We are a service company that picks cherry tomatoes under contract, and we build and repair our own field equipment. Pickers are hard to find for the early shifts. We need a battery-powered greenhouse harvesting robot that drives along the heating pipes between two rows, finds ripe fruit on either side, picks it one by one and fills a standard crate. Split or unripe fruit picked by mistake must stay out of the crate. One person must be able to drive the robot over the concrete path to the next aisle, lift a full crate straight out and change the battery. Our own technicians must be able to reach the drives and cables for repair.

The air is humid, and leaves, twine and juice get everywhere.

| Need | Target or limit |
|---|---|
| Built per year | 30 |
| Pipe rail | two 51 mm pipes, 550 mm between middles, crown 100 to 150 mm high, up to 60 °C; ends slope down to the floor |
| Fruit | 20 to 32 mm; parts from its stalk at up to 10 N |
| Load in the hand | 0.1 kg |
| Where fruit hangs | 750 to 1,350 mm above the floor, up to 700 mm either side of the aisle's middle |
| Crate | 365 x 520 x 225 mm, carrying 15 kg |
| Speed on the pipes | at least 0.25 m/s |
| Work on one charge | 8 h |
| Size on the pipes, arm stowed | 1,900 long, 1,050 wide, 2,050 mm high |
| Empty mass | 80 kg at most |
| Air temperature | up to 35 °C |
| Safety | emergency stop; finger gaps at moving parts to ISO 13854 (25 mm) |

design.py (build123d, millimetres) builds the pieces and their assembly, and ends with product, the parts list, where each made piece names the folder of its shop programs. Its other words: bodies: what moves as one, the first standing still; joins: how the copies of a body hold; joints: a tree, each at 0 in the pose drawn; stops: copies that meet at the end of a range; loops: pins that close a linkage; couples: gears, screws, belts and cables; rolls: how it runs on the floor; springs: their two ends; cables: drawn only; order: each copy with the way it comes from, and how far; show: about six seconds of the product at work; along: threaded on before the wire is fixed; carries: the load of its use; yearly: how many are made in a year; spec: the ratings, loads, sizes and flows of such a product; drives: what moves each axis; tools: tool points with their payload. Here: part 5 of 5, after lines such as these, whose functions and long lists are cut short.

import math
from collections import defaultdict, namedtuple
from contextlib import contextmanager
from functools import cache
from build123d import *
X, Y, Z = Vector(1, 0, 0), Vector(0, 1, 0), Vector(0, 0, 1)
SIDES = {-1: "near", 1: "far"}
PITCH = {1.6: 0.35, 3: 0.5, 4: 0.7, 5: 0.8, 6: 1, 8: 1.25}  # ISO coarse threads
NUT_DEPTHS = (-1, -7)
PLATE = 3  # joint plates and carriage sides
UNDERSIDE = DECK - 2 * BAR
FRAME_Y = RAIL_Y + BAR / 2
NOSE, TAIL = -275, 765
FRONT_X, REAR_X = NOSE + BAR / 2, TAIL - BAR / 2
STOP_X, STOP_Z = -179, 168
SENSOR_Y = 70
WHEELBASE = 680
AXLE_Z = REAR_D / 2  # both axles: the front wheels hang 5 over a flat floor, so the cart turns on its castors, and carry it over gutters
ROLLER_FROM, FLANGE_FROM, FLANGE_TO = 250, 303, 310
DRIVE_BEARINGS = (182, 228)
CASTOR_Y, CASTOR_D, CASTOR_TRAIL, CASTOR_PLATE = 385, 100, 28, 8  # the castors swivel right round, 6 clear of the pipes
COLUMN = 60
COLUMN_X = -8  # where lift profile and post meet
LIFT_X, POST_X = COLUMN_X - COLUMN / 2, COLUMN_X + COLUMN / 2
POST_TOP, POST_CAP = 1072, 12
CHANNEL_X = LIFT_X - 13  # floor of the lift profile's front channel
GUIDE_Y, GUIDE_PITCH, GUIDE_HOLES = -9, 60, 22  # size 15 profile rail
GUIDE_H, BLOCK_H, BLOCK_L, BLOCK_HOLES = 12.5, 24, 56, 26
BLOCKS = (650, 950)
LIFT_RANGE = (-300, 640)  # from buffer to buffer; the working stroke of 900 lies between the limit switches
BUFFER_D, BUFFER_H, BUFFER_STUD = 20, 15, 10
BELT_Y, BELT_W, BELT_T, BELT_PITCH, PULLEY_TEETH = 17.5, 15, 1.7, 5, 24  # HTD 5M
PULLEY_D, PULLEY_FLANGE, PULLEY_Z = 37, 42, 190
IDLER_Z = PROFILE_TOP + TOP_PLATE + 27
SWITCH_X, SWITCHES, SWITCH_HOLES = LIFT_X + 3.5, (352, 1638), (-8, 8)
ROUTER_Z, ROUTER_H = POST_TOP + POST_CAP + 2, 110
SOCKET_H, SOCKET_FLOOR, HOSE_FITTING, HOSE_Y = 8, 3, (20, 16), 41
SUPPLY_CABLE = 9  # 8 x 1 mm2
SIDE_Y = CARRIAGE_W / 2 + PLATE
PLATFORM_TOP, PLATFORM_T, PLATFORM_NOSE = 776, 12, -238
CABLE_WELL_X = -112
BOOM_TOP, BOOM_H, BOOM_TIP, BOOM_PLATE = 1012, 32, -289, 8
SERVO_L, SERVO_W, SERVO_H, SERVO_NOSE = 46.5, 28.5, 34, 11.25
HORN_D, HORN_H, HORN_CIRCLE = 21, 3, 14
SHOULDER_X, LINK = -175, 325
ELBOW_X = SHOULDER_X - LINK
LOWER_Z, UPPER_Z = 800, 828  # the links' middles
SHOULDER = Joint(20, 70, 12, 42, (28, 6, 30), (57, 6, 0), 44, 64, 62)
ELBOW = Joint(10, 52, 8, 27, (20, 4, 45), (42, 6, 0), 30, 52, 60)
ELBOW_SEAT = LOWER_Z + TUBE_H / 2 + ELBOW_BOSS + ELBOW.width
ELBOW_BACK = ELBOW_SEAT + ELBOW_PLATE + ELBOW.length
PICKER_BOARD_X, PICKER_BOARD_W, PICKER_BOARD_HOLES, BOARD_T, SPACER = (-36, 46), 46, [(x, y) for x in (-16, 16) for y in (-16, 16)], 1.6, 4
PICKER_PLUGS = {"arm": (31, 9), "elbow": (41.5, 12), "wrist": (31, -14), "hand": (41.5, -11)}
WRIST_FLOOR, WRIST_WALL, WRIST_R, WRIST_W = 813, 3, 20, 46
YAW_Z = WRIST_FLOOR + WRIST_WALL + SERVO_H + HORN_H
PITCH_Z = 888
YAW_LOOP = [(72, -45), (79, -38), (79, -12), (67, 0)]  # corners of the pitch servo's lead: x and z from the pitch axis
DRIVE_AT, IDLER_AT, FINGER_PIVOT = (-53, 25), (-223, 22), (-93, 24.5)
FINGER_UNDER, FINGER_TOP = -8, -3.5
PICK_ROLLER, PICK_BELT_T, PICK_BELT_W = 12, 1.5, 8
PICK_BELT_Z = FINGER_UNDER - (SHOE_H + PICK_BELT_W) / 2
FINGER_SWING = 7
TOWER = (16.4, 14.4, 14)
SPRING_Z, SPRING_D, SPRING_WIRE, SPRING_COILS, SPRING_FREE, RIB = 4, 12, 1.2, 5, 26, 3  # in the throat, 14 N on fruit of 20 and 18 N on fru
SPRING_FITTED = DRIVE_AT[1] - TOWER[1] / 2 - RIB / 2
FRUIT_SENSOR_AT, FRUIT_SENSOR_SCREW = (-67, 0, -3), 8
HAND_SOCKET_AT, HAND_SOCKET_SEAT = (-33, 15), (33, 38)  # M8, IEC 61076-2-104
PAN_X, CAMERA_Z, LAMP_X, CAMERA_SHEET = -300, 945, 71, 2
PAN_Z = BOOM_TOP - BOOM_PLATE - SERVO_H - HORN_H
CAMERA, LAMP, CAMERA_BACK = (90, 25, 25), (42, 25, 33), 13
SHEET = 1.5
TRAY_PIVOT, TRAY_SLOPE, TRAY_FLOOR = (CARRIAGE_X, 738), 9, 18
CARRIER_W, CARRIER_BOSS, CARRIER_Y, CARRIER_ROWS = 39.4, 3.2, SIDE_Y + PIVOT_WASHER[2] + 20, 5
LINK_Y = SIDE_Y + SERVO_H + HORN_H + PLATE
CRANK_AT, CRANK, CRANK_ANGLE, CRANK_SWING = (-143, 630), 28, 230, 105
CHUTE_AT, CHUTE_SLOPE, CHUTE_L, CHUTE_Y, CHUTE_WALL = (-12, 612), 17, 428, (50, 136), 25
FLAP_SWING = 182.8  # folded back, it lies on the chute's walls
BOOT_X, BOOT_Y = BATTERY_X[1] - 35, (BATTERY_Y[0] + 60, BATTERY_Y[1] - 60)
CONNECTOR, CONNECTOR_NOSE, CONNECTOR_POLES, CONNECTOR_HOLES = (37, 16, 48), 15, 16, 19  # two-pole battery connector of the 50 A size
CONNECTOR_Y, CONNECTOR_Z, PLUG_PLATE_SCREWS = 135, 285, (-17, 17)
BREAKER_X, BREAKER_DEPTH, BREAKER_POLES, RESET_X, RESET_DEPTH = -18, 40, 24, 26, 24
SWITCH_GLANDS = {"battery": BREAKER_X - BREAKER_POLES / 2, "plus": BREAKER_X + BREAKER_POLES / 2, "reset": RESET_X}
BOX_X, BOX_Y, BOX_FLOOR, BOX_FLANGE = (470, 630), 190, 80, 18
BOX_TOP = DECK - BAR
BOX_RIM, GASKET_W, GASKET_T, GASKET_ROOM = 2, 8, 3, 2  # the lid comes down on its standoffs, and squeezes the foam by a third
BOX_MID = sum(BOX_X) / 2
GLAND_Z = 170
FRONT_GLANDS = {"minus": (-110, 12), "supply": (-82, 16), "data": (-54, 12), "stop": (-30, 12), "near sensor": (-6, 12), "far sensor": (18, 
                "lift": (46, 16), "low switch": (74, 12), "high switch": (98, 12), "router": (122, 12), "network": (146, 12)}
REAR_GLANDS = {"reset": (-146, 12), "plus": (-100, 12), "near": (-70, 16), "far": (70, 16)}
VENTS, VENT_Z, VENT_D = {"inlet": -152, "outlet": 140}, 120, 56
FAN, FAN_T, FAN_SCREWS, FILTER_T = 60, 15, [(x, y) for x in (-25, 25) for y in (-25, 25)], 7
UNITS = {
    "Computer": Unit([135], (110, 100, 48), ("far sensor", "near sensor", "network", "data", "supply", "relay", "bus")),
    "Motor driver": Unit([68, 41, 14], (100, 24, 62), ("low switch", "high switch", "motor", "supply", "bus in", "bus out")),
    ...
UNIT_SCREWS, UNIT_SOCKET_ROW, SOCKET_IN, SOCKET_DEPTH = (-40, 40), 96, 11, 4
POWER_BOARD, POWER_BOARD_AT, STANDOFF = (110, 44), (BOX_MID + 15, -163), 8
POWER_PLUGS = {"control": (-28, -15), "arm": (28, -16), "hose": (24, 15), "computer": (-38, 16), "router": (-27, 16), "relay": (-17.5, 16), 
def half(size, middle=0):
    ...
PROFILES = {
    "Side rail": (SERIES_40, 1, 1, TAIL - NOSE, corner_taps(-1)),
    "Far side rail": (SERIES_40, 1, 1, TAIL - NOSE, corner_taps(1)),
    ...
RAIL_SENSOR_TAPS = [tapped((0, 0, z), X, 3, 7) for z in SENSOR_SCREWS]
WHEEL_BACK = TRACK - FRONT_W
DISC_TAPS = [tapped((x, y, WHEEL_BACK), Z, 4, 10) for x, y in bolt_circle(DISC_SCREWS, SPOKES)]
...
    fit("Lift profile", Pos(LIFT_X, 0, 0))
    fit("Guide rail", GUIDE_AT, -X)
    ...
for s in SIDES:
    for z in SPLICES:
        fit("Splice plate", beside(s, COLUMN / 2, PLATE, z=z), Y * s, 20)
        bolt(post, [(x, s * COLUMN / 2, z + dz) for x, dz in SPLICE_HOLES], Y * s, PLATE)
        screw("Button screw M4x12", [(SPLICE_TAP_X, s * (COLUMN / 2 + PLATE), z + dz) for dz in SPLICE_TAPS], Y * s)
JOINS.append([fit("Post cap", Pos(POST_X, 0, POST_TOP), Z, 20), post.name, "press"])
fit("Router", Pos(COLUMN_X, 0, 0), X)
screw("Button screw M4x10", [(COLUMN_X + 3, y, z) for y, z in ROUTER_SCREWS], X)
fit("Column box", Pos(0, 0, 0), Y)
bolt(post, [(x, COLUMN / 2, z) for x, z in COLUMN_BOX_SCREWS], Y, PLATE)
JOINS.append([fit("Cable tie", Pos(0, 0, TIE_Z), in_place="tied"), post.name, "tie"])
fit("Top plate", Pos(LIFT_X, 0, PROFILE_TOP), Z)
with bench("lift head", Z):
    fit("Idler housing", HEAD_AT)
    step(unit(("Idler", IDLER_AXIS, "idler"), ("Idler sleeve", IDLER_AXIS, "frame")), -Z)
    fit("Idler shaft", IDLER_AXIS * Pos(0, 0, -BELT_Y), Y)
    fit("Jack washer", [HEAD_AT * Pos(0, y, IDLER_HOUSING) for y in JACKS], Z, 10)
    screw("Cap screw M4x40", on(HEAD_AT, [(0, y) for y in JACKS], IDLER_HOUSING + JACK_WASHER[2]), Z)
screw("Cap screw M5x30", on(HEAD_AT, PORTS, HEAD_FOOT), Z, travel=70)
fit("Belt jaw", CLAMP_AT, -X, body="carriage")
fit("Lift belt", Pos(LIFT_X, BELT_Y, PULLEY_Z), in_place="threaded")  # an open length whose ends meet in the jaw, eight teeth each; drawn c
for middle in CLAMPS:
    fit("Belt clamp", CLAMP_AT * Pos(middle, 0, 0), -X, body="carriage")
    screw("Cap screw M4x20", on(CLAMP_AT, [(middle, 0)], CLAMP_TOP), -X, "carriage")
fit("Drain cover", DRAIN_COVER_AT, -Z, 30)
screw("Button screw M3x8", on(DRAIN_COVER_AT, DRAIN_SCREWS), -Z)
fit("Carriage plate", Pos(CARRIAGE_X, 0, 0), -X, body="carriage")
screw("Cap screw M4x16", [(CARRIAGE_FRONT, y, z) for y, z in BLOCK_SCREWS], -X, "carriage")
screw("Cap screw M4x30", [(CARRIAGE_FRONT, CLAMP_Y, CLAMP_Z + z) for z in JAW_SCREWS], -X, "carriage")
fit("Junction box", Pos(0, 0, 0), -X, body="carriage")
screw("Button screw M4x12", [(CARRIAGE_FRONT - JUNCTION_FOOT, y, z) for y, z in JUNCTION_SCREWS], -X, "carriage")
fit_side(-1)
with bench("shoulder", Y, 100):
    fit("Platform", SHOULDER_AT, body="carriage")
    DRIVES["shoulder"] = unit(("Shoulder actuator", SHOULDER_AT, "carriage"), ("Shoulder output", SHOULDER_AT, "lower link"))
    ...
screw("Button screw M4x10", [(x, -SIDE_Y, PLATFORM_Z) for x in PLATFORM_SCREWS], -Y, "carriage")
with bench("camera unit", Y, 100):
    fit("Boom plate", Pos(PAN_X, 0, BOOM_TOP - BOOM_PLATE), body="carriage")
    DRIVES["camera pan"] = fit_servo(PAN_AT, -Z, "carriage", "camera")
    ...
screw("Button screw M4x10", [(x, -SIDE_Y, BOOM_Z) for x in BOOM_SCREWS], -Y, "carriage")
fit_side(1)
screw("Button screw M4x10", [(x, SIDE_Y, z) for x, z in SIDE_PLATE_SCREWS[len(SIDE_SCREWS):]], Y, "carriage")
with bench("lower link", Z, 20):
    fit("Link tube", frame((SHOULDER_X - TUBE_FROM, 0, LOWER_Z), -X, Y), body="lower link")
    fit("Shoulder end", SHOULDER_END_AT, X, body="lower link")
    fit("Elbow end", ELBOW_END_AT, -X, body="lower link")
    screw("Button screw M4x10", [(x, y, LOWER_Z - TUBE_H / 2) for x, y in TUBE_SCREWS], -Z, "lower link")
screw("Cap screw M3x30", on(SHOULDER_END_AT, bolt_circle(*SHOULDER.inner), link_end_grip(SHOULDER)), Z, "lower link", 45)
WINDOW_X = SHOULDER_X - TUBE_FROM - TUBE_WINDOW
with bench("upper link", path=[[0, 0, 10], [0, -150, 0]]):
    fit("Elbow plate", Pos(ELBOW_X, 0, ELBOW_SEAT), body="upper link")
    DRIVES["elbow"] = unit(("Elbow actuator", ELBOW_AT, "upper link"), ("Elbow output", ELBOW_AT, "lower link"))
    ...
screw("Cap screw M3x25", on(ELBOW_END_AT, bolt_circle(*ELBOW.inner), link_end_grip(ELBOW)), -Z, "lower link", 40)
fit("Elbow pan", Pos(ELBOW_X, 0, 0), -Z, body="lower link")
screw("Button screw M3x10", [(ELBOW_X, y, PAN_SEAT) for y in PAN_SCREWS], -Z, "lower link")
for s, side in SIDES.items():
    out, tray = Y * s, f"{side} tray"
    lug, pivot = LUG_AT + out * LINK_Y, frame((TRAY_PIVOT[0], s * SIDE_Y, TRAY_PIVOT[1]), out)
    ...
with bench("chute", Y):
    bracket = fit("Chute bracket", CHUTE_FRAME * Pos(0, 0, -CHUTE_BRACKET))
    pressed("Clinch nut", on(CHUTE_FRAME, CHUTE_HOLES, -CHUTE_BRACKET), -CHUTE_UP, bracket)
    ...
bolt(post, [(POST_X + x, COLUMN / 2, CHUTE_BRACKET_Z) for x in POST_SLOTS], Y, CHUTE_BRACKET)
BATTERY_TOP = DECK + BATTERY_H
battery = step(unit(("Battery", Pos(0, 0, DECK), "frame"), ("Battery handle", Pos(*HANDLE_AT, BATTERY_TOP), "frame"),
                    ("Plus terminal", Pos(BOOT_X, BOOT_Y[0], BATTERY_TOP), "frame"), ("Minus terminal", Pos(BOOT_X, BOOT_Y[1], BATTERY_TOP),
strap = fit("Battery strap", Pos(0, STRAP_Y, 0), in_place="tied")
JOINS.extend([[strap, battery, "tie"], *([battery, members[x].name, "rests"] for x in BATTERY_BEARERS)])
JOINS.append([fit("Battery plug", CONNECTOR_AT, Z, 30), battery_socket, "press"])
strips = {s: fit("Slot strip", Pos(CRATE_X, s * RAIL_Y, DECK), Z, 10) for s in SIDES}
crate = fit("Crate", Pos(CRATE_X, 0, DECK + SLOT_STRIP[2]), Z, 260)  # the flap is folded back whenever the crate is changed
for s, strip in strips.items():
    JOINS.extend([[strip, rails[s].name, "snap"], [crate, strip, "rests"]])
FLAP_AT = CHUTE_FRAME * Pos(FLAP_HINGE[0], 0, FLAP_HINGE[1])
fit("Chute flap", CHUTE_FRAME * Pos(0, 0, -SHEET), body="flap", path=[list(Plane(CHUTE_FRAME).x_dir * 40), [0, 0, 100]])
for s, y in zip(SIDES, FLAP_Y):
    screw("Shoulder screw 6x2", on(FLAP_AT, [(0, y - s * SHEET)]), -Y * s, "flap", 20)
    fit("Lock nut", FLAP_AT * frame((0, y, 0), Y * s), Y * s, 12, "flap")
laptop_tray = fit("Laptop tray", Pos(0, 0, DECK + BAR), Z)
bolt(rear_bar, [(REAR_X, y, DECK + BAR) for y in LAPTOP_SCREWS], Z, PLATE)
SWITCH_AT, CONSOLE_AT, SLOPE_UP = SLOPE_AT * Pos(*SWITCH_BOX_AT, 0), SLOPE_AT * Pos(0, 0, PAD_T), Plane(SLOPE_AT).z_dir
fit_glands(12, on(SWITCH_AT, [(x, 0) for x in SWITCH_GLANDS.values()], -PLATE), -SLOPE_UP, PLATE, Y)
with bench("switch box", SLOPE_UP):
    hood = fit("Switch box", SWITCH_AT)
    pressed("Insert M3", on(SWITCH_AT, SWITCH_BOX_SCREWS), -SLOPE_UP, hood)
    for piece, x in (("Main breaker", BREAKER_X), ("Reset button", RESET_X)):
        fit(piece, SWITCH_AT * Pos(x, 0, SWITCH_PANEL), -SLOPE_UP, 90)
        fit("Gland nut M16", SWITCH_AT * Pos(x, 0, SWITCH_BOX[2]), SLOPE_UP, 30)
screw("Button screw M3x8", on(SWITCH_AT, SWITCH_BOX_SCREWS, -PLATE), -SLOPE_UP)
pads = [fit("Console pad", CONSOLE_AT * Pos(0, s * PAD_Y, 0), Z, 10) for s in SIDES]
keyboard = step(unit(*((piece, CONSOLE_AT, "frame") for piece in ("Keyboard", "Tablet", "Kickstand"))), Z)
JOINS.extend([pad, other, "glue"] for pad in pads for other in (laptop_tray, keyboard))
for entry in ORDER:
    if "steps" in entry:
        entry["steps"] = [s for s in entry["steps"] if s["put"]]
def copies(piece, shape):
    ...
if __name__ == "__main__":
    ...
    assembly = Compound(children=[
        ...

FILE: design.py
        *copies("Keyboard", make_keyboard()),  # Keyboard
        *copies("Tablet", make_tablet()),  # Tablet
        *copies("Kickstand", make_kickstand()),  # Kickstand
        *copies("Dowel 3x20", make_dowel(20)),  # Dowel 3x20
        *copies("Dowel 3x24", make_dowel(24)),  # Dowel 3x24
        *copies("Button screw M3x5", make_button_screw(3, 5)),  # Button screw M3x5
        *copies("Button screw M3x6", make_button_screw(3, 6)),  # Button screw M3x6
        *copies("Button screw M3x8", make_button_screw(3, 8)),  # Button screw M3x8
        *copies("Button screw M3x10", make_button_screw(3, 10)),  # Button screw M3x10
        *copies("Button screw M3x12", make_button_screw(3, 12)),  # Button screw M3x12
        *copies("Button screw M3x16", make_button_screw(3, 16)),  # Button screw M3x16
        *copies("Button screw M3x20", make_button_screw(3, 20)),  # Button screw M3x20
        *copies("Button screw M4x8", make_button_screw(4, 8)),  # Button screw M4x8
        *copies("Button screw M4x10", make_button_screw(4, 10)),  # Button screw M4x10
        *copies("Button screw M4x12", make_button_screw(4, 12)),  # Button screw M4x12
        *copies("Button screw M4x16", make_button_screw(4, 16)),  # Button screw M4x16
        *copies("Button screw M5x16", make_button_screw(5, 16)),  # Button screw M5x16
        *copies("Button screw M6x10", make_button_screw(6, 10)),  # Button screw M6x10
        *copies("Button screw M6x12", make_button_screw(6, 12)),  # Button screw M6x12
        *copies("Button screw M6x16", make_button_screw(6, 16)),  # Button screw M6x16
        *copies("Button screw M6x20", make_button_screw(6, 20)),  # Button screw M6x20
        *copies("Button screw M6x25", make_button_screw(6, 25)),  # Button screw M6x25
        *copies("Button screw M8x16", make_button_screw(8, 16)),  # Button screw M8x16
        *copies("Button screw M8x20", make_button_screw(8, 20)),  # Button screw M8x20
        *copies("Cap screw M1.6x5", make_cap_screw(1.6, 5)),  # Cap screw M1.6x5
        *copies("Cap screw M3x16", make_cap_screw(3, 16)),  # Cap screw M3x16
        *copies("Cap screw M3x25", make_cap_screw(3, 25)),  # Cap screw M3x25
        *copies("Cap screw M3x30", make_cap_screw(3, 30)),  # Cap screw M3x30
        *copies("Cap screw M4x16", make_cap_screw(4, 16)),  # Cap screw M4x16
        *copies("Cap screw M4x20", make_cap_screw(4, 20)),  # Cap screw M4x20
        *copies("Cap screw M4x30", make_cap_screw(4, 30)),  # Cap screw M4x30
        *copies("Cap screw M4x40", make_cap_screw(4, 40)),  # Cap screw M4x40

        *copies("Cap screw M5x16", make_cap_screw(5, 16)),  # Cap screw M5x16
        *copies("Cap screw M5x30", make_cap_screw(5, 30)),  # Cap screw M5x30
        *copies("Cap screw M5x50", make_cap_screw(5, 50)),  # Cap screw M5x50
        *copies("Cap screw M6x12", make_cap_screw(6, 12)),  # Cap screw M6x12
        *copies("Cap screw M6x50", make_cap_screw(6, 50)),  # Cap screw M6x50
        *copies("Set screw M3x4", make_set_screw(3, 4)),  # Set screw M3x4
        *copies("Set screw M4x6", make_set_screw(4, 6)),  # Set screw M4x6
        *copies("Set screw M6x8", make_set_screw(6, 8)),  # Set screw M6x8
    ])


# ---------------------------------------------------------------- The product
def made(piece, material, finish, **more):
    return {piece: {"folder": piece.lower().replace(" ", "_"), "material": material, "finish": finish, **more}}


def female(drillings):
    return [{"male": False, "d": h.thread[0], "pitch": PITCH[h.thread[0]], "from": list(h.at), "to": list(h.at + h.along * h.thread[1])} for h in drillings]


def thread(male, d, pitch, start, end):
    return [{"male": male, "d": d, "pitch": pitch, "from": [0, 0, start], "to": [0, 0, end]}]


def bought(piece, name, finish, material, grams, threads=None, **more):
    return {piece: {"bought": name, "finish": finish, "material": material, "grams": grams, **({"threads": threads} if threads else {}), **more}}


def merged(*tables):
    return {name: entry for table in tables for name, entry in table.items()}


EXTRUDED, MACHINED, BENT, STEEL, STAINLESS, ACETAL = "aluminium 6063-T6", "aluminium 6061-T6", "aluminium 5052-H32", "steel C45", "stainless steel 303", "acetal (POM)"
BARE, GREY, CREAM, BLUE, NAVY, BLACK = "aluminium", "#8d989c paint", "#d3cfbd paint", "#1f3cae plastic", "#1c2a6e plastic", "black plastic"
STANDARDS = {"Button screw": "ISO7380", "Cap screw": "ISO4762", "Set screw": "ISO4026", "Dowel": "ISO2338"}
WHEEL_MOTOR = "brushless gear motor 24 V 100 W at 3000 rpm, planetary 50:1, hollow output, with encoder and power-off brake with hand release"
LIFT_MOTOR = "servo motor 24 V 200 W, planetary 7:1, with absolute encoder and spring-applied brake"
SERVO = "bus servo 24 V 3 N m, 1.2 A at stall, with absolute encoder"
SHOULDER_DRIVE = "hollow-shaft servo actuator 24 V 40 W, 50:1, 17 N m peak, with driver and absolute encoder"
ELBOW_DRIVE = "hollow-shaft servo actuator 24 V 25 W, 50:1, 9 N m peak, with driver and absolute encoder"
PICK_MOTOR = "micro gear motor 12 mm, 12 V 3 W, 150:1"
PACK = "LiFePO4 battery pack 25.6 V 40 Ah with protection circuit, thermistor and 50 A terminal fuse"
DISTRIBUTOR = "sealed distribution box for 24 V, CAN, servo bus and USB, with a hose fitting"
CONSOLE = "tablet computer 12 inch with kickstand and keyboard cover"
CASTOR = "swivel castor 100 mm with top plate"
WORK_LAMP = "LED lamp 24 V 5 W"
STOP_BUTTON = "emergency stop button 22 mm, latching, two NC contacts 24 V 3 A"

PIECES = merged(
    *(made(piece, EXTRUDED, BARE) for piece in (*PROFILES, "Lift profile", "Link tube")),
    *(made(piece, BENT, BARE) for piece in ("End plate", "Foot plate", "Top plate", "Castor plate", "Sensor bracket", "Side plate", "Boom plate", "Camera bracket", "Laptop tray", "Tray crank", "Wheel disc", "Gap strip", "Roller bracket", "Drain cover", "Plug plate")),
    *(made(piece, BENT, GREY) for piece in ("Axle plate", "Stop plate", "Splice plate", "Drive plate", "Front plate", "Chute bracket")),
    *(made(piece, BENT, CREAM) for piece in ("Near tray", "Far tray", "Chute", "Chute flap")),
    *(made(piece, BENT, "black paint") for piece in ("Control box", "Box end", "Box rim", "Box lid")),
    *(made(piece, MACHINED, BARE) for piece in ("Front axle", "Axle block", "Foot block", "Stop block", "Platform", "Belt clamp", "Belt jaw", "Shoulder end", "Elbow end", "Elbow plate", "Wheel hub", "Wheel spacer", "Bearing housing", "Bearing spacer", "Picker roller")),
    *(made(piece, MACHINED, "dark grey anodised aluminium") for piece in ("Carriage plate", "Drive roller", "Roller sleeve")),
    *(made(piece, STAINLESS, "stainless steel") for piece in ("Drive axle", "Idler shaft")),
    *(made(piece, "PA12", BLUE) for piece in ("Elbow cover", "Elbow pan", "Wrist housing", "Wrist floor", "Wrist block", "Hand shell")),
    *(made(piece, "PA12", NAVY) for piece in ("Near finger", "Far finger")),
    *(made(piece, "PA12", "#7c857a plastic") for piece in ("Tray carrier", "Idler housing")),
    *(made(piece, ACETAL, "white plastic") for piece in ("Picker idler", "Tray link")),
    *(made(piece, "FR4", "green") for piece in ("Power board", "Picker board")),
    made("Switch box", "PA12", BLACK),
    made("Front roller", "phenolic laminate", "#9a6a35 plastic"),
    made("Belt shoe", "PTFE", "white plastic"),
    made("Box gasket", "foam", "black rubber"),
    made("Chute lip", "silicone", "#d3cfbd rubber"),
    made("Roller flange", ACETAL, "#b4b4b4 plastic"),
    made("Finger spring", "stainless steel 304", "stainless steel"),
    made("Roller collar", MACHINED, "dark grey anodised aluminium"),
    made("Roller pin", STAINLESS, "stainless steel"),
    bought("Corner bracket", "die-cast corner bracket 38 x 38 x 28, slot 8", BARE, "aluminium A380", 30),
    bought("Small bracket", "die-cast corner bracket 28 x 28 x 20, slot 8", BARE, "aluminium A380", 14),
    bought("T-nut", "T-slot nut M6 with spring ball, slot 8", "zinc steel", "mild steel S235", 7, thread(False, 6, 1, *NUT_DEPTHS)),
    bought("End cap", "profile end cap 40 x 40", "grey plastic", "PA6", 6),
    bought("Post cap", "profile end cap 60 x 60", BLACK, "PA6", 25),
    bought("Slot strip", "anti-slip strip for slot 8, 320 long", "black rubber", "rubber", 19),
    bought("Cable bush", "cable bush for a 10 mm hole", BLACK, "PA6", 0.1),
    bought("Cable tie", "cable tie 3.6 x 300", BLACK, "PA6", 1.2, flexible=True),
    bought("Console pad", "self-adhesive hook-and-loop tape, both halves, 25 x 300", "black fabric", "fabric", 7),
    bought("End washer", "shaft end washer 8.4 x 26 x 3", "stainless steel", "stainless steel 304", 11),
    bought("Hub key", "parallel key DIN 6885 A 6 x 6 x 100", "steel", STEEL, 28),
    bought("Motor key", "parallel key DIN 6885 A 5 x 5 x 28", "steel", STEEL, 5),
    bought("Front wheel", "spoked wheel 250 x 40 with solid tyre", "#3f6663 plastic", "PA6-GF30", 900, female(DISC_TAPS)),
    bought("Front tyre", "spoked wheel 250 x 40 with solid tyre", "black rubber", "rubber", 580),
    bought("Rear rim", "wheel 260 x 70 with foam-filled block tyre", "black paint", "steel DC01", 900),
    bought("Rear tyre", "wheel 260 x 70 with foam-filled block tyre", "black rubber", "rubber", 1200),
    bought("Wheel motor", WHEEL_MOTOR, "black paint", "aluminium A380", 1750),
    bought("Wheel motor output", WHEEL_MOTOR, "steel", STEEL, 130),
    bought("Castor top", CASTOR, "zinc steel", "steel DC01", 190),
    bought("Castor fork", CASTOR, "zinc steel", "steel DC01", 240),
    bought("Castor wheel", CASTOR, "black rubber", "rubber", 190),
    bought("Rail sensor", "photoelectric sensor 24 V 0.5 W", BLACK, "PBT-GF30", 25, female(RAIL_SENSOR_TAPS)),
    bought("Stop switch", STOP_BUTTON, BLACK, "PA6", 40, thread(True, 22, 1, 0, -14)),
    bought("Stop knob", STOP_BUTTON, "#d8202c plastic", "PC", 12),
    bought("Stop nut", "ring nut M22 x 1", BLACK, "PA6", 3, thread(False, 22, 1, 0, 5)),
    bought("Lift motor", LIFT_MOTOR, "black paint", "aluminium A380", 2100),
    bought("Lift motor shaft", LIFT_MOTOR, "steel", STEEL, 60),
    bought("Pulley", "timing pulley HTD 5M, 24 teeth, 15 wide, keyed bore 14", BARE, MACHINED, 55, female(PULLEY_TAP)),
    bought("Idler", "timing idler HTD 5M, 24 teeth, 15 wide, with ball bearings", BARE, MACHINED, 55),
    bought("Idler sleeve", "timing idler HTD 5M, 24 teeth, 15 wide, with ball bearings", "steel", STEEL, 20),
    bought("Lift belt", "open-ended timing belt HTD 5M, 15 wide, steel cord, 3210 long", "black rubber", "TPU", 195),
    bought("Guide rail", "linear guide rail size 15, 1320 long, hard-chromed against rust, with hole caps", "chrome", "bearing steel 100Cr6", 1650),
    bought("Guide block", "linear guide block size 15, hard-chromed against rust, with wipers", "chrome", "bearing steel 100Cr6", 150, female(BLOCK_TAPS)),
    bought("Buffer", "rubber buffer 20 x 15 with steel base and M6 stud", "black rubber", "rubber", 10, thread(True, 6, 1, 0, -BUFFER_STUD)),
    bought("Limit switch", "inductive proximity switch 24 V 0.2 W, 3 mm on all metals", BLACK, "PBT-GF30", 8),
    bought("Router", "wireless router 24 V 5 W, sealed", "#dfe3e2 plastic", "ASA", 190),
    bought("Junction box", f"{DISTRIBUTOR}, 2 keyed M17 power sockets (4 x 14 A and 5 signals) and 5 keyed M12 sockets (4 A)", BLACK, "PBT-GF30", 145),
    bought("Column box", f"{DISTRIBUTOR}, a keyed M23 power socket (4 x 28 A and 4 x 8 A) and a keyed M12 data socket", BLACK, "PBT-GF30", 125),
    bought("Servo", SERVO, BLACK, "PA6-GF30", 76, female(SERVO_TAPS)),
    bought("Servo horn", SERVO, BARE, MACHINED, 6, female(HORN_TAPS)),
    bought("Shoulder actuator", SHOULDER_DRIVE, "black paint", MACHINED, 560, female(case_taps(SHOULDER, PLATFORM_T))),
    bought("Shoulder output", SHOULDER_DRIVE, "steel", STEEL, 120, female(output_taps(SHOULDER))),
    bought("Elbow actuator", ELBOW_DRIVE, "black paint", MACHINED, 400, female(ELBOW_CASE_TAPS)),
    bought("Elbow output", ELBOW_DRIVE, "steel", STEEL, 70, female(output_taps(ELBOW))),
    *(bought(f"{name} bearing {ring} ring", f"sealed crossed-roller bearing {j.bore} x {j.outside} x {j.width} with mounting holes", "steel", "bearing steel 100Cr6", g)
      for name, j, masses in (("Shoulder", SHOULDER, (95, 195)), ("Elbow", ELBOW, (32, 88))) for ring, g in zip(("inner", "outer"), masses)),
    *(bought(f"Yaw bearing {ring} ring", "sealed stainless ball bearing 6705-2RS, 25 x 32 x 4", "stainless steel", "stainless steel 420", g) for ring, g in (("inner", 2.5), ("outer", 4.5))),
    bought("Hand socket", "panel socket M8, 8 poles, keyed, 30 V 1.5 A", "nickel", "brass C360", 5, thread(True, 8, 1, 0, -10)),
    bought("Board spacer", "spacer 3.2 x 6 x 4", "white plastic", "PA6", 0.1),
    bought("Picker motor", PICK_MOTOR, "brass", "brass C360", 9, female(PICK_MOTOR_TAPS)),
    bought("Picker motor shaft", PICK_MOTOR, "steel", STEEL, 1),
    bought("Picker belt", "endless elastic belt, polyurethane with a food-grade silicone cover, 8 x 1.5 x 370", "#30344a rubber", "TPU", 5),
    bought("Fruit sensor", "optical distance sensor 5 V", BLACK, "PC", 1),
    bought("Camera", "stereo depth camera 90 x 25 x 25, USB 5 V 3 W", "#151a3a paint", MACHINED, 72, female(CAMERA_TAPS)),
    bought("Lamp", WORK_LAMP, "#4b3fb0 paint", "aluminium A380", 45, female(LAMP_TAPS)),
    bought("Lamp lens", WORK_LAMP, "white plastic", "PC", 4),
    bought("Battery", PACK, "#1670cf plastic", "ABS", 9900),
    bought("Battery handle", PACK, BLACK, "PP", 30),
    bought("Plus terminal", PACK, "#c0281e plastic", "PVC", 25),
    bought("Minus terminal", PACK, BLACK, "PVC", 25),
    bought("Battery plug", "keyed two-pole battery plug 50 A for 6 mm2, touch-proof", "grey plastic", "PC", 35),
    bought("Battery socket", "keyed two-pole battery socket 50 A for 6 mm2, touch-proof", "grey plastic", "PC", 35),
    bought("Battery strap", "lashing strap, webbing 25 mm", "black fabric", "fabric", 45),
    bought("Crate", "harvest crate 520 x 365 x 225", "#fbdc1c plastic", "PP", 1500),
    bought("Tablet", CONSOLE, "#1b1a1f plastic", "ABS", 720),
    bought("Kickstand", CONSOLE, "#b3aeb5 paint", MACHINED, 60),
    bought("Keyboard", CONSOLE, "#222c3a plastic", "ABS", 320),
    bought("Computer", "vision computer 24 V 30 W, fanless", "black paint", MACHINED, 700, female(UNIT_TAPS)),
    bought("Motor driver", "servo driver 24 V 25 A peak with CAN, inrush limiter, limit inputs and brake output", "black paint", MACHINED, 180, female(UNIT_TAPS)),
    bought("Safety relay", "two-channel safety relay 24 V 2 W with monitored reset and feedback loop", "yellow plastic", "PC", 160, female(UNIT_TAPS)),
    bought("Contactor", "DC contactor 50 A, coil 24 V 3 W, with mirror contact", BLACK, "PBT-GF30", 180, female(UNIT_TAPS)),
    bought("Fuse block", "covered fuse block 32 V with split bus and negative bus, blade fuses 5, 10, 10, 15 and 25 A", BLACK, "PBT-GF30", 110, female(UNIT_TAPS)),
    bought("Fan", "axial fan 60 x 60 x 15, 24 V 2 W, 30 m3/h, with sealed motor", BLACK, "PBT-GF30", 45),
    bought("Vent filter", "fan guard 60 with splash-proof filter mat", BLACK, "PA6", 15),
    bought("Reset button", "sealed push button 16 mm, 24 V 1 A", BLACK, "PA6", 10, thread(True, 16, 1.5, 0, 12)),
    bought("Main breaker", "sealed circuit breaker and main switch 40 A 32 V", BLACK, "PBT-GF30", 45, thread(True, 16, 1.5, 0, 12)),
    *(bought(f"Shoulder screw {size}", f"shoulder screw {size} with M{d}", "stainless steel", STAINLESS, g, thread(True, d, PITCH[d], 0, -reach)) for (size, (_, _, d, reach, _, _)), g in zip(SHOULDER_SCREWS.items(), (1.1, 1.5, 3.8, 2.5, 24))),
    {piece: {"bought": f"{STANDARDS[kind]} {size}", "finish": "stainless steel"} for piece in PLACES for kind, _, size in [piece.rpartition(" ")] if kind in STANDARDS},
    {f"{name} bearing {ring} ring": {"bought": f"BEARING {size}"} for name, size in (("Drive", 6204), ("Wheel", 6004), ("Rail", 6804), ("Roller", 683)) for ring in ("inner", "outer")},
    {piece: {"bought": name} for piece, name in {"Insert M3": "INSERT M3x6", "Short insert M3": "INSERT M3x4", "Insert M4": "INSERT M4x8", "Jack washer": "ISO7089 M4", "Lip washer": "ISO7089 M4", "Pivot washer": "ISO7089 M6",
                                                "Clinch nut": "CLINCH M4", "Standoff": "STANDOFF M3x8", "Lid standoff": "STANDOFF M4x4", "Lock nut": "ISO10511 M4", "Socket nut": "ISO4035 M8x1"}.items()},
    *({f"Cable gland M{size}": {"bought": f"GLAND M{size}"}, f"Gland nut M{size}": {"bought": f"ISO4035 M{size}x1.5"}} for size in GLANDS),
)


def hinge(name, on, moves, at, axis, span=None, **more):
    return {"name": name, "type": "hinge", "on": on, "moves": moves, "at": list(at), "axis": list(axis), **({"range": list(span)} if span else {}), **more}


def in_hand(x, y, z=0):
    return [SHOULDER_X + x, y, PITCH_Z + z]


JOINTS = [
    {"name": "lift", "type": "slide", "on": "frame", "moves": "carriage", "at": [CHANNEL_X - GUIDE_H, GUIDE_Y, sum(BLOCKS) / 2], "axis": Z, "range": LIFT_RANGE},
    hinge("pulley", "frame", "pulley", (LIFT_X, BELT_Y, PULLEY_Z), Y),
    hinge("idler", "frame", "idler", (LIFT_X, BELT_Y, IDLER_Z), Y),
    hinge("shoulder", "carriage", "lower link", (SHOULDER_X, 0, PLATFORM_TOP + SHOULDER.width / 2), Z, (-110, 110)),
    hinge("elbow", "lower link", "upper link", (ELBOW_X, 0, ELBOW_SEAT - ELBOW.width / 2), Z, (-180, 180)),
    # The wrist has its whole range once the arm is unfolded; the controller keeps the hand off the links and the column.
    hinge("wrist yaw", "upper link", "wrist", (SHOULDER_X, 0, YAW_Z - HORN_H), Z, (-180, 180), after={"elbow": 90}),
    hinge("wrist pitch", "wrist", "hand", (SHOULDER_X, 0, PITCH_Z), Y, (-60, 60), after={"elbow": 90, "wrist yaw": 180}),
    hinge("camera pan", "carriage", "camera", (PAN_X, 0, PAN_Z + HORN_H), Z, (-190, 10)),
    hinge("flap", "frame", "flap", FLAP_AT.position + Y * sum(CHUTE_Y) / 2, -Y, (0, FLAP_SWING), holds_by="hand"),
]
for s, side in SIDES.items():
    JOINTS += [
        hinge(f"{side} rear wheel", "frame", f"{side} rear wheel", (WHEELBASE, s * DRIVE_BEARINGS[1], AXLE_Z), -Y),
        hinge(f"{side} front wheel", "frame", f"{side} front wheel", (0, s * WHEEL_BACK, AXLE_Z), -Y),
        hinge(f"{side} front roller", "frame", f"{side} front roller", (0, s * (ROLLER_FROM + FLANGE_FROM) / 2, AXLE_Z), -Y),
        hinge(f"{side} castor", "frame", f"{side} castor", (FRONT_X, s * CASTOR_Y, CASTOR_TOP - 15), Z),
        hinge(f"{side} castor wheel", f"{side} castor", f"{side} castor wheel", (FRONT_X + CASTOR_TRAIL, s * CASTOR_Y, CASTOR_D / 2), -Y),
        hinge(f"{side} finger", "hand", f"{side} finger", in_hand(FINGER_PIVOT[0], s * FINGER_PIVOT[1], FINGER_UNDER), -Z * s, (0, FINGER_SWING)),
        hinge(f"{side} picker", f"{side} finger", f"{side} picker", in_hand(DRIVE_AT[0], s * DRIVE_AT[1], FINGER_TOP), Z * s),
        hinge(f"{side} picker idler", f"{side} finger", f"{side} picker idler", in_hand(IDLER_AT[0], s * IDLER_AT[1], PICK_BELT_Z + PICK_BELT_W / 2), Z * s),
        hinge(f"{side} crank", "carriage", f"{side} crank", (CRANK_AT[0], s * (SIDE_Y + SERVO_H), CRANK_AT[1]), Y, (0, CRANK_SWING)),
        hinge(f"{side} link", f"{side} crank", f"{side} link", CRANK_PIN + Y * s * (LINK_Y + 2), Y),
        hinge(f"{side} tray", "carriage", f"{side} tray", (TRAY_PIVOT[0], s * CARRIER_Y, TRAY_PIVOT[1]), Y),
    ]

# At the joint: rated and peak in N m (N on the lift), speed a second, brake.
# The rear wheels' full speed gives 0.31 m/s on the rail; on the path the controller holds the cart to 0.5 m/s.
RATINGS = {"rear wheel": (12, 24, 360, True), "lift": (220, 490, 300, True), "shoulder": (8, 17, 120, False), "elbow": (4.5, 9, 180, False), "picker": (0.07, 0.22, 1150, False), "servo": (1, 3, 180, False)}


def drive(joint):
    rated, peak, speed, brake = next((r for kind, r in RATINGS.items() if joint.endswith(kind)), RATINGS["servo"])
    return {"joint": joint, "by": DRIVES[joint], "rated": rated, "peak": peak, "speed": speed, "brake": brake}


# ---------------------------------------------------------------- Cables
def run(body, d, *corners):
    """Points and headings along straights, joined by bends of three and a half diameters."""
    points = [Vector(c) for c in corners]
    ways = [(b - a).normalized() for a, b in zip(points, points[1:])]
    path = [(points[0], ways[0])]
    for point, before, after in zip(points[1:], ways, ways[1:]):
        cut = 3.5 * d * math.tan(math.radians(before.get_angle(after) / 2))
        path += [(point - before * cut, before), (point + after * cut, after)]
    path.append((points[-1], ways[-1]))
    return [[body, [round(v, 1) for v in point], [round(v, 3) for v in way]] for point, way in path]


def cable(d, *runs, finish="black rubber"):
    """Each run is a body and the corners on it; from one run to the next the cable hangs free."""
    return {"d": d, "finish": finish, "through": [point for body, *corners in runs for point in run(body, d, *corners)]}


def fixed(d, *corners, **finish):
    return cable(d, ("frame", *corners), **finish)


def plug(name, socket, row=0):
    rows, (_, width, height), _ = UNITS[name]
    return Vector(BOX_MID + socket_x(name, socket), rows[row] + SOCKET_IN - width / 2, BOX_FLOOR + SHEET + height - SOCKET_DEPTH)


def in_socket(at, way, _):
    return at + way * SOCKET_FLOOR


def power_plug(name):
    return Vector(*POWER_BOARD_AT, BOX_FLOOR + STANDOFF + BOARD_T) + Vector(POWER_PLUGS[name])


def picker_plug(name, z=0):
    return BOARD_AT.position + Vector(*PICKER_PLUGS[name], z)


def down_to(point, z=GLAND_Z):
    return (point.X, point.Y, z), point


def hop(d, start, end, z, **finish):
    return fixed(d, *down_to(start, z)[::-1], *down_to(end, z), **finish)


def gland(name, inside=26):
    """From under the deck through a gland of the front wall."""
    y = FRONT_GLANDS[name][0]
    return (BOX_X[0] - 60, y, GLAND_Z), (BOX_X[0] + inside, y, GLAND_Z)


def rear_gland(name, inside=26):
    """From under the rear cross member through a gland of the rear wall."""
    y = REAR_GLANDS[name][0]
    return (TAIL + 30, y, GLAND_Z), (BOX_X[1] - inside, y, GLAND_Z)


def from_switch_box(name, depth):
    """From the back of the breaker or of the reset button, straight down through its gland."""
    return [(SWITCH_AT * Pos(SWITCH_GLANDS[name], 0, z)).position for z in (SWITCH_PANEL - depth, -50)]


def pole(s, z):
    """A point over the battery connector's plus (s = 1) or minus pole."""
    return Vector(CONNECTOR_AT.position.X + CONNECTOR[1] / 2, CONNECTOR_Y + s * CONNECTOR_POLES / 2, z)


RED = {"finish": "#c0281e rubber"}
UNDER = UNDERSIDE - 14  # cables cross under the low bar at this height
BOOT_Z, PLUG_TOP = BATTERY_TOP + 8, CONNECTOR_Z + CONNECTOR[2] + CONNECTOR_MOUTH
ON_LID = BOX_TOP + GASKET_ROOM + SHEET + 3
FAN_LEADS, FAN_PINS = Vector(BOX_X[0] + SHEET + FAN_T / 2, VENTS["inlet"], VENT_Z + FAN / 2), 2.5
DRIVERS = {"lift": 0, "far": 1, "near": 2}
JUNCTION = {name: in_socket(*each) for name, each in JUNCTION_SOCKETS.items()}
SERVO_MID = SIDE_Y + SERVO_H / 2
HAND_PLUG, HAND_LEADS = (Vector(in_hand(HAND_SOCKET_AT[0], HAND_SOCKET_SEAT[1] + y, HAND_SOCKET_AT[1])) for y in (SOCKET_FLOOR, -10))


def motor_lead(s, rise, **finish):
    """One of a picker motor's two cores, from the hand's socket."""
    y, z = s * DRIVE_AT[1] - 3 * (s > 0), TOWER[2] + 2 + rise
    return cable(0.9, ("hand", HAND_LEADS + (-s, 0, 1 + rise), in_hand(HAND_SOCKET_AT[0] - s, y, z), in_hand(TOWER_X[1] + 3, y, z)),
                 (f"{SIDES[s]} finger", in_hand(TOWER_X[1], y, z), in_hand(DRIVE_AT[0] + 6, y, z)), **finish)

def to_column_box(d, name, y, *inside):
    """Supply or data for the carriage: down the post's back at y, and in a loop under the deck to the control box."""
    start, x, aside = in_socket(*COLUMN_SOCKETS[name]), COLUMN_X + COLUMN + d / 2, y - 15
    return fixed(d, start, start + X * 4 * d, (start.X + 4 * d, y, start.Z - 50), (x, y, start.Z - 110), (x, y, 370), (x + 10, 70 + aside, 320), (35, 104 + aside, 260), (35, 104 + aside, 110),
                 (220, aside - 110, 80), (340, aside - 150, 95), (350, FRONT_GLANDS[name][0], GLAND_Z), *inside)


def up_the_well(name, y):
    """From a socket on the junction box through the platform, and up the carriage plate."""
    return JUNCTION[name], JUNCTION[name] + Z * 25, (CABLE_WELL_X, y, 750), (CABLE_WELL_X, y, 790), (-92, y, 830)


# Rails, all from the 25.6 V 40 Ah pack through its 50 A terminal fuse, its 50 A plug and the 40 A main breaker at the console, in 6 mm2 as far as the fuse block.
# The pack is charged through that plug, on the cart or off it. Its minus ends on the block's negative bus, and each lead that leaves the block has both poles.
#   24 V drives, 10 A and 41 A peak, through both contactors in series: the wheel drivers (8 A peak, fuse 10 A each) and the lift driver (25 A peak, fuse 25 A), in 2.5 mm2.
#     Each hybrid cable carries motor, brake and encoder. The limit switches go to the lift driver, which stops on them by itself.
#   24 V arm, fuse 15 A, through both contactors to the power board, which shares it out into the hose: shoulder actuator (4.7 A peak, fuse 5 A), pan and tray servos (1.2 A peak each, fuse 4 A), arm cable (6.1 A peak, fuse 7.5 A).
#     Supply cable and hose have 1 mm2 a core, and no contact is rated under its fuse. In the column box's M23 socket the arm's rail and the three returns (4.8 A peak each) take the 28 A contacts,
#     and shoulder, servos and lamps those of 8 A. At the junction box arm cable and shoulder take 14 A contacts of the M17 sockets, and each servo and the lamps 4 A contacts of an M12.
#     On the picker board the arm cable feeds the elbow actuator (2.8 A peak, fuse 4 A), the wrist servos (2.4 A peak, fuse 3 A) and a converter (fuse 1.5 A). Actuators and servos have their own drivers and encoders, on CAN and servo bus.
#   12 V picker, 2 A, from that converter: the picker board drives both picker motors (0.75 A peak each), and reads the fruit sensor on 5 V.
#   24 V control, fuse 5 A, to the power board: computer, router, fan, safety relay and contactor coils (fuse 3 A), and the lamps (fuse 1 A), which the computer switches there.
#     The fan runs whenever the main breaker is on. The rail sensors go to the computer's inputs. The camera takes 5 V from its USB cable.
# The stop button opens both channels of the safety relay. Each drops its own contactor, all drives lose power, the brakes of wheels and lift close, and the computer is told.
# Power returns only on the reset button at the console, and only if the mirror contacts show that both contactors have opened.
CABLES = [  # ways under the deck and inside covers
    # The pack's own two leads, which come out with it
    fixed(5, (BOOT_X + 11, BOOT_Y[0], BOOT_Z), (pole(1, 0).X, BOOT_Y[0], BOOT_Z), pole(1, BOOT_Z), pole(1, PLUG_TOP), **RED),
    fixed(5, (BOOT_X, BOOT_Y[1] + 11, BOOT_Z), (BOOT_X, 75, BOOT_Z), pole(-1, BOOT_Z - 8), pole(-1, PLUG_TOP)),
    # Battery socket, switch box and control box
    fixed(5, pole(1, CONNECTOR_Z), pole(1, ON_LID), *((x, pole(1, 0).Y, z) for x, z in ((LID[0][1] + 20, ON_LID), (REAR_X - 30, 180), (TAIL + 30, 180))), *from_switch_box("battery", BREAKER_DEPTH)[::-1], **RED),
    fixed(5, pole(-1, CONNECTOR_Z), pole(-1, GLAND_Z), (290, FRONT_GLANDS["minus"][0], GLAND_Z), *gland("minus", 20), *down_to(plug("Fuse block", "minus"))),
    fixed(5, *from_switch_box("plus", BREAKER_DEPTH), *rear_gland("plus", 24), *down_to(plug("Contactor", "rear pole", 1) + X * 2.5), **RED),
    hop(5, plug("Contactor", "rear pole", 1) + (-2.5, 2, 0), plug("Fuse block", "plus"), 142, **RED),
    hop(5, plug("Contactor", "front pole", 1), plug("Contactor", "front pole"), 145, **RED),
    hop(5, plug("Contactor", "rear pole"), plug("Fuse block", "switched"), 152, **RED),
    *(hop(6, plug("Fuse block", name), plug("Motor driver", "supply", row), 188 - 6 * row) for name, row in DRIVERS.items()),
    hop(5, plug("Fuse block", "arm"), power_plug("arm"), 138),
    hop(4, plug("Fuse block", "control"), power_plug("control"), 146),
    *(hop(3, plug("Safety relay", coil), plug("Contactor", "coil", row), 158 + 4 * row) for row, coil in enumerate(("second coil", "first coil"))),
    fixed(3, *from_switch_box("reset", RESET_DEPTH), *rear_gland("reset"), *down_to(plug("Safety relay", "reset"), 180)),
    *(hop(1.3, power_plug("fan") + X * x, FAN_LEADS + X * x, 160, **finish) for x, finish in zip(half(FAN_PINS), (RED, {}))),
    hop(3, power_plug("relay"), plug("Safety relay", "supply"), 166),
    hop(3, plug("Safety relay", "computer"), plug("Computer", "relay"), 168),
    hop(3, power_plug("computer"), plug("Computer", "supply"), 193),
    *(hop(3, plug("Motor driver", "bus out", row - 1) if row else plug("Computer", "bus"), plug("Motor driver", "bus in", row), 158) for row in DRIVERS.values()),
    # Motors, stop button, sensors and router
    *(fixed(7, (WHEELBASE + 27, s * 30, AXLE_Z), (WHEELBASE + 62, s * 30, AXLE_Z), (WHEELBASE + 62, REAR_GLANDS[side][0], GLAND_Z), (BOX_X[1] - 28, REAR_GLANDS[side][0], GLAND_Z), *down_to(plug("Motor driver", "motor", DRIVERS[side])))
      for s, side in SIDES.items()),
    fixed(7, (LIFT_X + 27, 178, PULLEY_Z), (25, 178, PULLEY_Z), (110, 170, UNDER), (300, 110, UNDER), *gland("lift"), *down_to(plug("Motor driver", "motor"))),
    fixed(5, (STOP_X, 42 - FRAME_Y - PLATE, STOP_Z), (STOP_X, -150, STOP_Z), (100, -150, UNDER), (220, -150, UNDER), *gland("stop"), *down_to(plug("Safety relay", "stop"))),
    *(fixed(3, (NOSE + 28, s * SENSOR_Y, 125), (NOSE + 70, s * SENSOR_Y, 125), (NOSE + 150, s * 50, UNDER + 2), (220, s * 50, UNDER + 2), *gland(f"{side} sensor"), *down_to(plug("Computer", f"{side} sensor"))) for s, side in SIDES.items()),
    *(fixed(3, (SWITCH_X, COLUMN / 2 + 3.5, z - 14), (SWITCH_X, COLUMN / 2 + 3.5, z - 26), (SWITCH_X + 9.5, 33.5 + 1.6 * s, z - 46), (SWITCH_X + 9.5, 33.5 + 1.6 * s, 250), (5, 58 + 2 * s, 232), (5, 58 + 2 * s, UNDER), (220, 58 + 2 * s, UNDER),
            *gland(name, 18), *down_to(plug("Motor driver", name))) for s, z, name in zip((1, -1), SWITCHES, ("low switch", "high switch"))),
    *(fixed(d, (COLUMN_X + 50, y, ROUTER_Z + 14), (COLUMN_X + 70, y, ROUTER_Z + 14), (COLUMN_X + 70, y, POST_TOP - 30), (COLUMN_X + COLUMN + 3, y, POST_TOP - 80), (COLUMN_X + COLUMN + 3, y, 360), (COLUMN_X + 72, y + 50, 310),
            (35, y + 90, 260), (35, y + 90, UNDER), (220, y + 90, UNDER), *gland(name), *down_to(end, z))
      for d, y, name, end, z in ((5, -13, "network", plug("Computer", "network"), GLAND_Z), (3, -18, "router", power_plug("router"), GLAND_Z + 12))),
    # The hose, 870 long, hangs in a U from the carriage to the column box; it needs 830 at the top of the lift, and bows out over the lift motor at its foot.
    # Its bend rises and falls with the lift, and is drawn at rest
    cable(16, ("carriage", JUNCTION_HOSE - Z * HOSE_FITTING[1], JUNCTION_HOSE - Z * 2 * HOSE_FITTING[1]),
          ("frame", (-116, 22, 400), (-121, 44, 250), (-6, 46, 250), (-6, HOSE_Y, 590), COLUMN_HOSE - Z * 35, COLUMN_HOSE - Z * HOSE_FITTING[1])),
    to_column_box(SUPPLY_CABLE, "supply", 11, gland("supply", 30)[1], *down_to(power_plug("hose"))),
    to_column_box(4, "data", 18, gland("data")[1], *down_to(plug("Computer", "data"), GLAND_Z + 8)),
    # Carriage; the loops to the camera are slack at both ends of its pan
    cable(4, ("carriage", JUNCTION["shoulder"], *down_to(Vector(SHOULDER_X + 5, JUNCTION["shoulder"].Y, PLATFORM_TOP - PLATFORM_T - SHOULDER.length), JUNCTION["shoulder"].Z))),
    *(cable(3, ("carriage", JUNCTION[side], JUNCTION[side] - X * 45, *down_to(Vector(JUNCTION[side].X - 45, s * SERVO_MID, CRANK_AT[1] + SERVO_W / 2), JUNCTION[side].Z))) for s, side in SIDES.items()),
    cable(4, ("carriage", *up_the_well("pan", 2.5), (-92, 2.5, 985), (-150, 0, BOOM_TOP + 10), (PAN_X - 30, 0, BOOM_TOP + 6), (PAN_X - 30, 0, 986), (PAN_X - SERVO_NOSE, 0, 986))),
    cable(5, ("carriage", JUNCTION["camera"], JUNCTION["camera"] - Y * 21, (-44, -41, JUNCTION["camera"].Z), (-44, -41, 875), (-88, -41, 920), (-124, -41, 941), (-142, 0, 962), (-158, 0, 962)),
          ("camera", (PAN_X, 68, CAMERA_Z), (PAN_X, CAMERA_BACK, CAMERA_Z))),
    cable(3, ("carriage", *up_the_well("lamps", -2.5), (-92, -2.5, 955), (-130, 0, 974), (-168, 0, 974)),
          ("camera", (PAN_X, 58, CAMERA_Z + 6), (PAN_X, 34, CAMERA_Z + 6), (PAN_X - LAMP_X, 34, CAMERA_Z + 2), (PAN_X - LAMP_X, CAMERA_BACK, CAMERA_Z + 2))),
    cable(3, ("camera", *((PAN_X + x, y, CAMERA_Z + z) for x, y, z in ((-LAMP_X, CAMERA_BACK, -2), (-LAMP_X, 28, -2), (0, 28, -10), (LAMP_X, 28, 0), (LAMP_X, CAMERA_BACK, 0))))),
    # Arm. Its leads are threaded with their crimp contacts on, 2 x 2.4 each, and these then click into their plugs at the picker board.
    # The arm cable is nine loose PTFE wires, three of 0.34 mm2 to each pole, which twist in both hollow shafts; drawn as one
    cable(4, ("carriage", JUNCTION["arm"], JUNCTION["arm"] - X * 20, *down_to(Vector(SHOULDER_X, 0, 700), JUNCTION["arm"].Z)),
          ("lower link", (SHOULDER_X, 0, 788), (SHOULDER_X, 0, LOWER_Z + 5), (SHOULDER_X - 100, 0, LOWER_Z + 5), (ELBOW_X + 100, 0, LOWER_Z - 5), (ELBOW_X, 0, LOWER_Z - 5), (ELBOW_X, 0, 812)),
          ("upper link", (ELBOW_X, 0, ELBOW_BACK - 4), (ELBOW_X, 0, ELBOW_BACK + 17), (ELBOW_X + 22, 6, ELBOW_BACK + 17), picker_plug("arm", BOARD_T + 1))),
    cable(3, ("upper link", picker_plug("elbow"), picker_plug("elbow", -28), (ELBOW_X + ELBOW.case / 2, PICKER_PLUGS["elbow"][1], ELBOW_BACK + SPACER - 28))),
    cable(3, ("upper link", picker_plug("wrist"), picker_plug("wrist", -14), (ELBOW_X + 28, 0, 852), (ELBOW_X + 28, 0, UPPER_Z - 1), (ELBOW_X + 90, 0, UPPER_Z - 1), (ELBOW_X + 110, -6, UPPER_Z - 1),
              (WINDOW_X + 4, -6, UPPER_Z - 1), (WINDOW_X + 22, 0, UPPER_Z - 1), (SHOULDER_X + SERVO_X[0], 0, UPPER_Z - 1))),
    # The pitch servo's lead is 145 from servo to servo: its loop takes half a turn of yaw each way, and clears the carriage plate when the arm is folded
    cable(3, ("upper link", (SHOULDER_X + SERVO_NOSE, 0, YAW_LEAD_Z), (SHOULDER_X + WRIST_R + 2, 0, YAW_LEAD_Z)),
          ("wrist", *(in_hand(x, 0, z) for x, z in YAW_LOOP), (SHOULDER_X - SERVO_X[0], 0, PITCH_Z))),
    # The hand's lead hangs free from the bush in the upper link to its plug
    cable(4, ("upper link", picker_plug("hand"), picker_plug("hand", -14), (ELBOW_X + 31.5, 0, 852), (ELBOW_X + 31.5, 0, UPPER_Z + 2.5), (WINDOW_X - 80, 0, UPPER_Z + 2.5), (WINDOW_X - 40, 0, UPPER_Z - 4.5), (WINDOW_X, 0, UPPER_Z - 4.5),
              (WINDOW_X, 0, UPPER_Z + 26), (SHOULDER_X - 50, 28, UPPER_Z + 17), (SHOULDER_X + 5, 28, UPPER_Z + 17)),
          ("wrist", (SHOULDER_X + 60, 8, PITCH_Z - 12), (SHOULDER_X + 60, 8, PITCH_Z + 20)),
          ("hand", HAND_PLUG + (14, 24, 22), HAND_PLUG + Y * 24, HAND_PLUG)),
    # In the hand, from its socket to both motors and the fruit sensor
    *(motor_lead(s, rise, **colour) for s in SIDES for rise, colour in ((0.5, RED), (-0.5, {}))),
    cable(1.6, ("hand", HAND_LEADS - Z, *(in_hand(x, y, z) for x, y, z in ((HAND_SOCKET_AT[0], -10, 18), (FRUIT_SENSOR_AT[0], -10, 18), (FRUIT_SENSOR_AT[0], -10, -7), (FRUIT_SENSOR_AT[0], -4, -7))))),
]

product = {
    "name": "Greenhouse tomato harvesting robot",
    "yearly": 30,
    "pieces": PIECES,
    "bodies": BODIES,
    "joins": JOINS,
    "joints": JOINTS,
    "drives": [drive(joint) for joint in DRIVES],
    "tools": [{"on": "Near finger-1", "at": in_hand(IDLER_AT[0], 0, PICK_BELT_Z + PICK_BELT_W / 2), "payload_kg": 0.1}],
    "stops": [
        *({"joint": "lift", "at": at, "between": ["Carriage plate-1", f"Buffer-{k}"]} for k, at in enumerate(LIFT_RANGE, 1)),
        *({"joint": "flap", "at": at, "between": ["Chute flap-1", "Chute-1"]} for at in (0, FLAP_SWING)),
        *({"joint": f"{side} finger", "at": 0, "between": [f"{side.capitalize()} finger-1", "Hand shell-1"]} for side in SIDES.values()),
    ],
    "loops": [{"between": [f"{side} link", f"{side} tray"], "at": list(LUG_AT + Y * s * (LINK_Y + 2)), "axis": Y} for s, side in SIDES.items()],
    "couples": [
        {"follows": "pulley", "drive": "lift", "ratio": 360 / (PULLEY_TEETH * BELT_PITCH), "between": ["Pulley-1", "Belt clamp-1"], "belt": "Lift belt-1"},
        {"follows": "idler", "drive": "pulley", "between": ["Idler-1", "Pulley-1"], "belt": "Lift belt-1"},
        *({"follows": f"{side} picker idler", "drive": f"{side} picker", "between": [f"Picker idler-{k}", f"Picker roller-{k}"], "belt": f"Picker belt-{k}"} for k, side in enumerate(SIDES.values(), 1)),
    ],
    "springs": [
        {"copy": f"Finger spring-{k}", "from": ["hand", in_hand(DRIVE_AT[0], s * RIB / 2, SPRING_Z)], "to": [f"{side} finger", in_hand(DRIVE_AT[0], s * (RIB / 2 + SPRING_FITTED), SPRING_Z)]}
        for k, (s, side) in enumerate(SIDES.items(), 1)
    ],
    "rolls": {"along": [-1, 0, 0], "wheels": [list(pair) for pair in TYRES.items()]},
    "cables": CABLES,
    "order": ORDER,
    "show": [
        {"light": True, "move": {"roll": 300, "camera pan": -180, "lift": 200}, "seconds": 1.2},
        {"move": {"shoulder": -35, "elbow": 75, "wrist yaw": -130, "wrist pitch": 20}, "seconds": 1.1},
        {"move": {"near picker": 340, "far picker": 340, "near finger": 3, "far finger": 3}, "seconds": 0.4},
        {"move": {"shoulder": -35, "elbow": 60, "wrist yaw": 65, "wrist pitch": -15}, "seconds": 1.1},
        {"move": {"near picker": -100, "far picker": -100, "near finger": 0, "far finger": 0}, "seconds": 0.5},
        {"move": {"lift": -105, "shoulder": 0, "elbow": 0, "wrist yaw": 0, "wrist pitch": 0}, "seconds": 1.1},
        # The tipped tray is shaken once, so that no fruit arches over its outlet
        *({"move": {"far crank": at}, "seconds": seconds} for at, seconds in ((CRANK_SWING, 0.6), (CRANK_SWING - 30, 0.2), (CRANK_SWING, 0.2), (0, 0.6))),
    ],
    "carries": [{"on": ["Crate-1"], "newtons": 150}],
    "spec": {"grams": 62000, "volts": 24, "run_hours": 8},
}
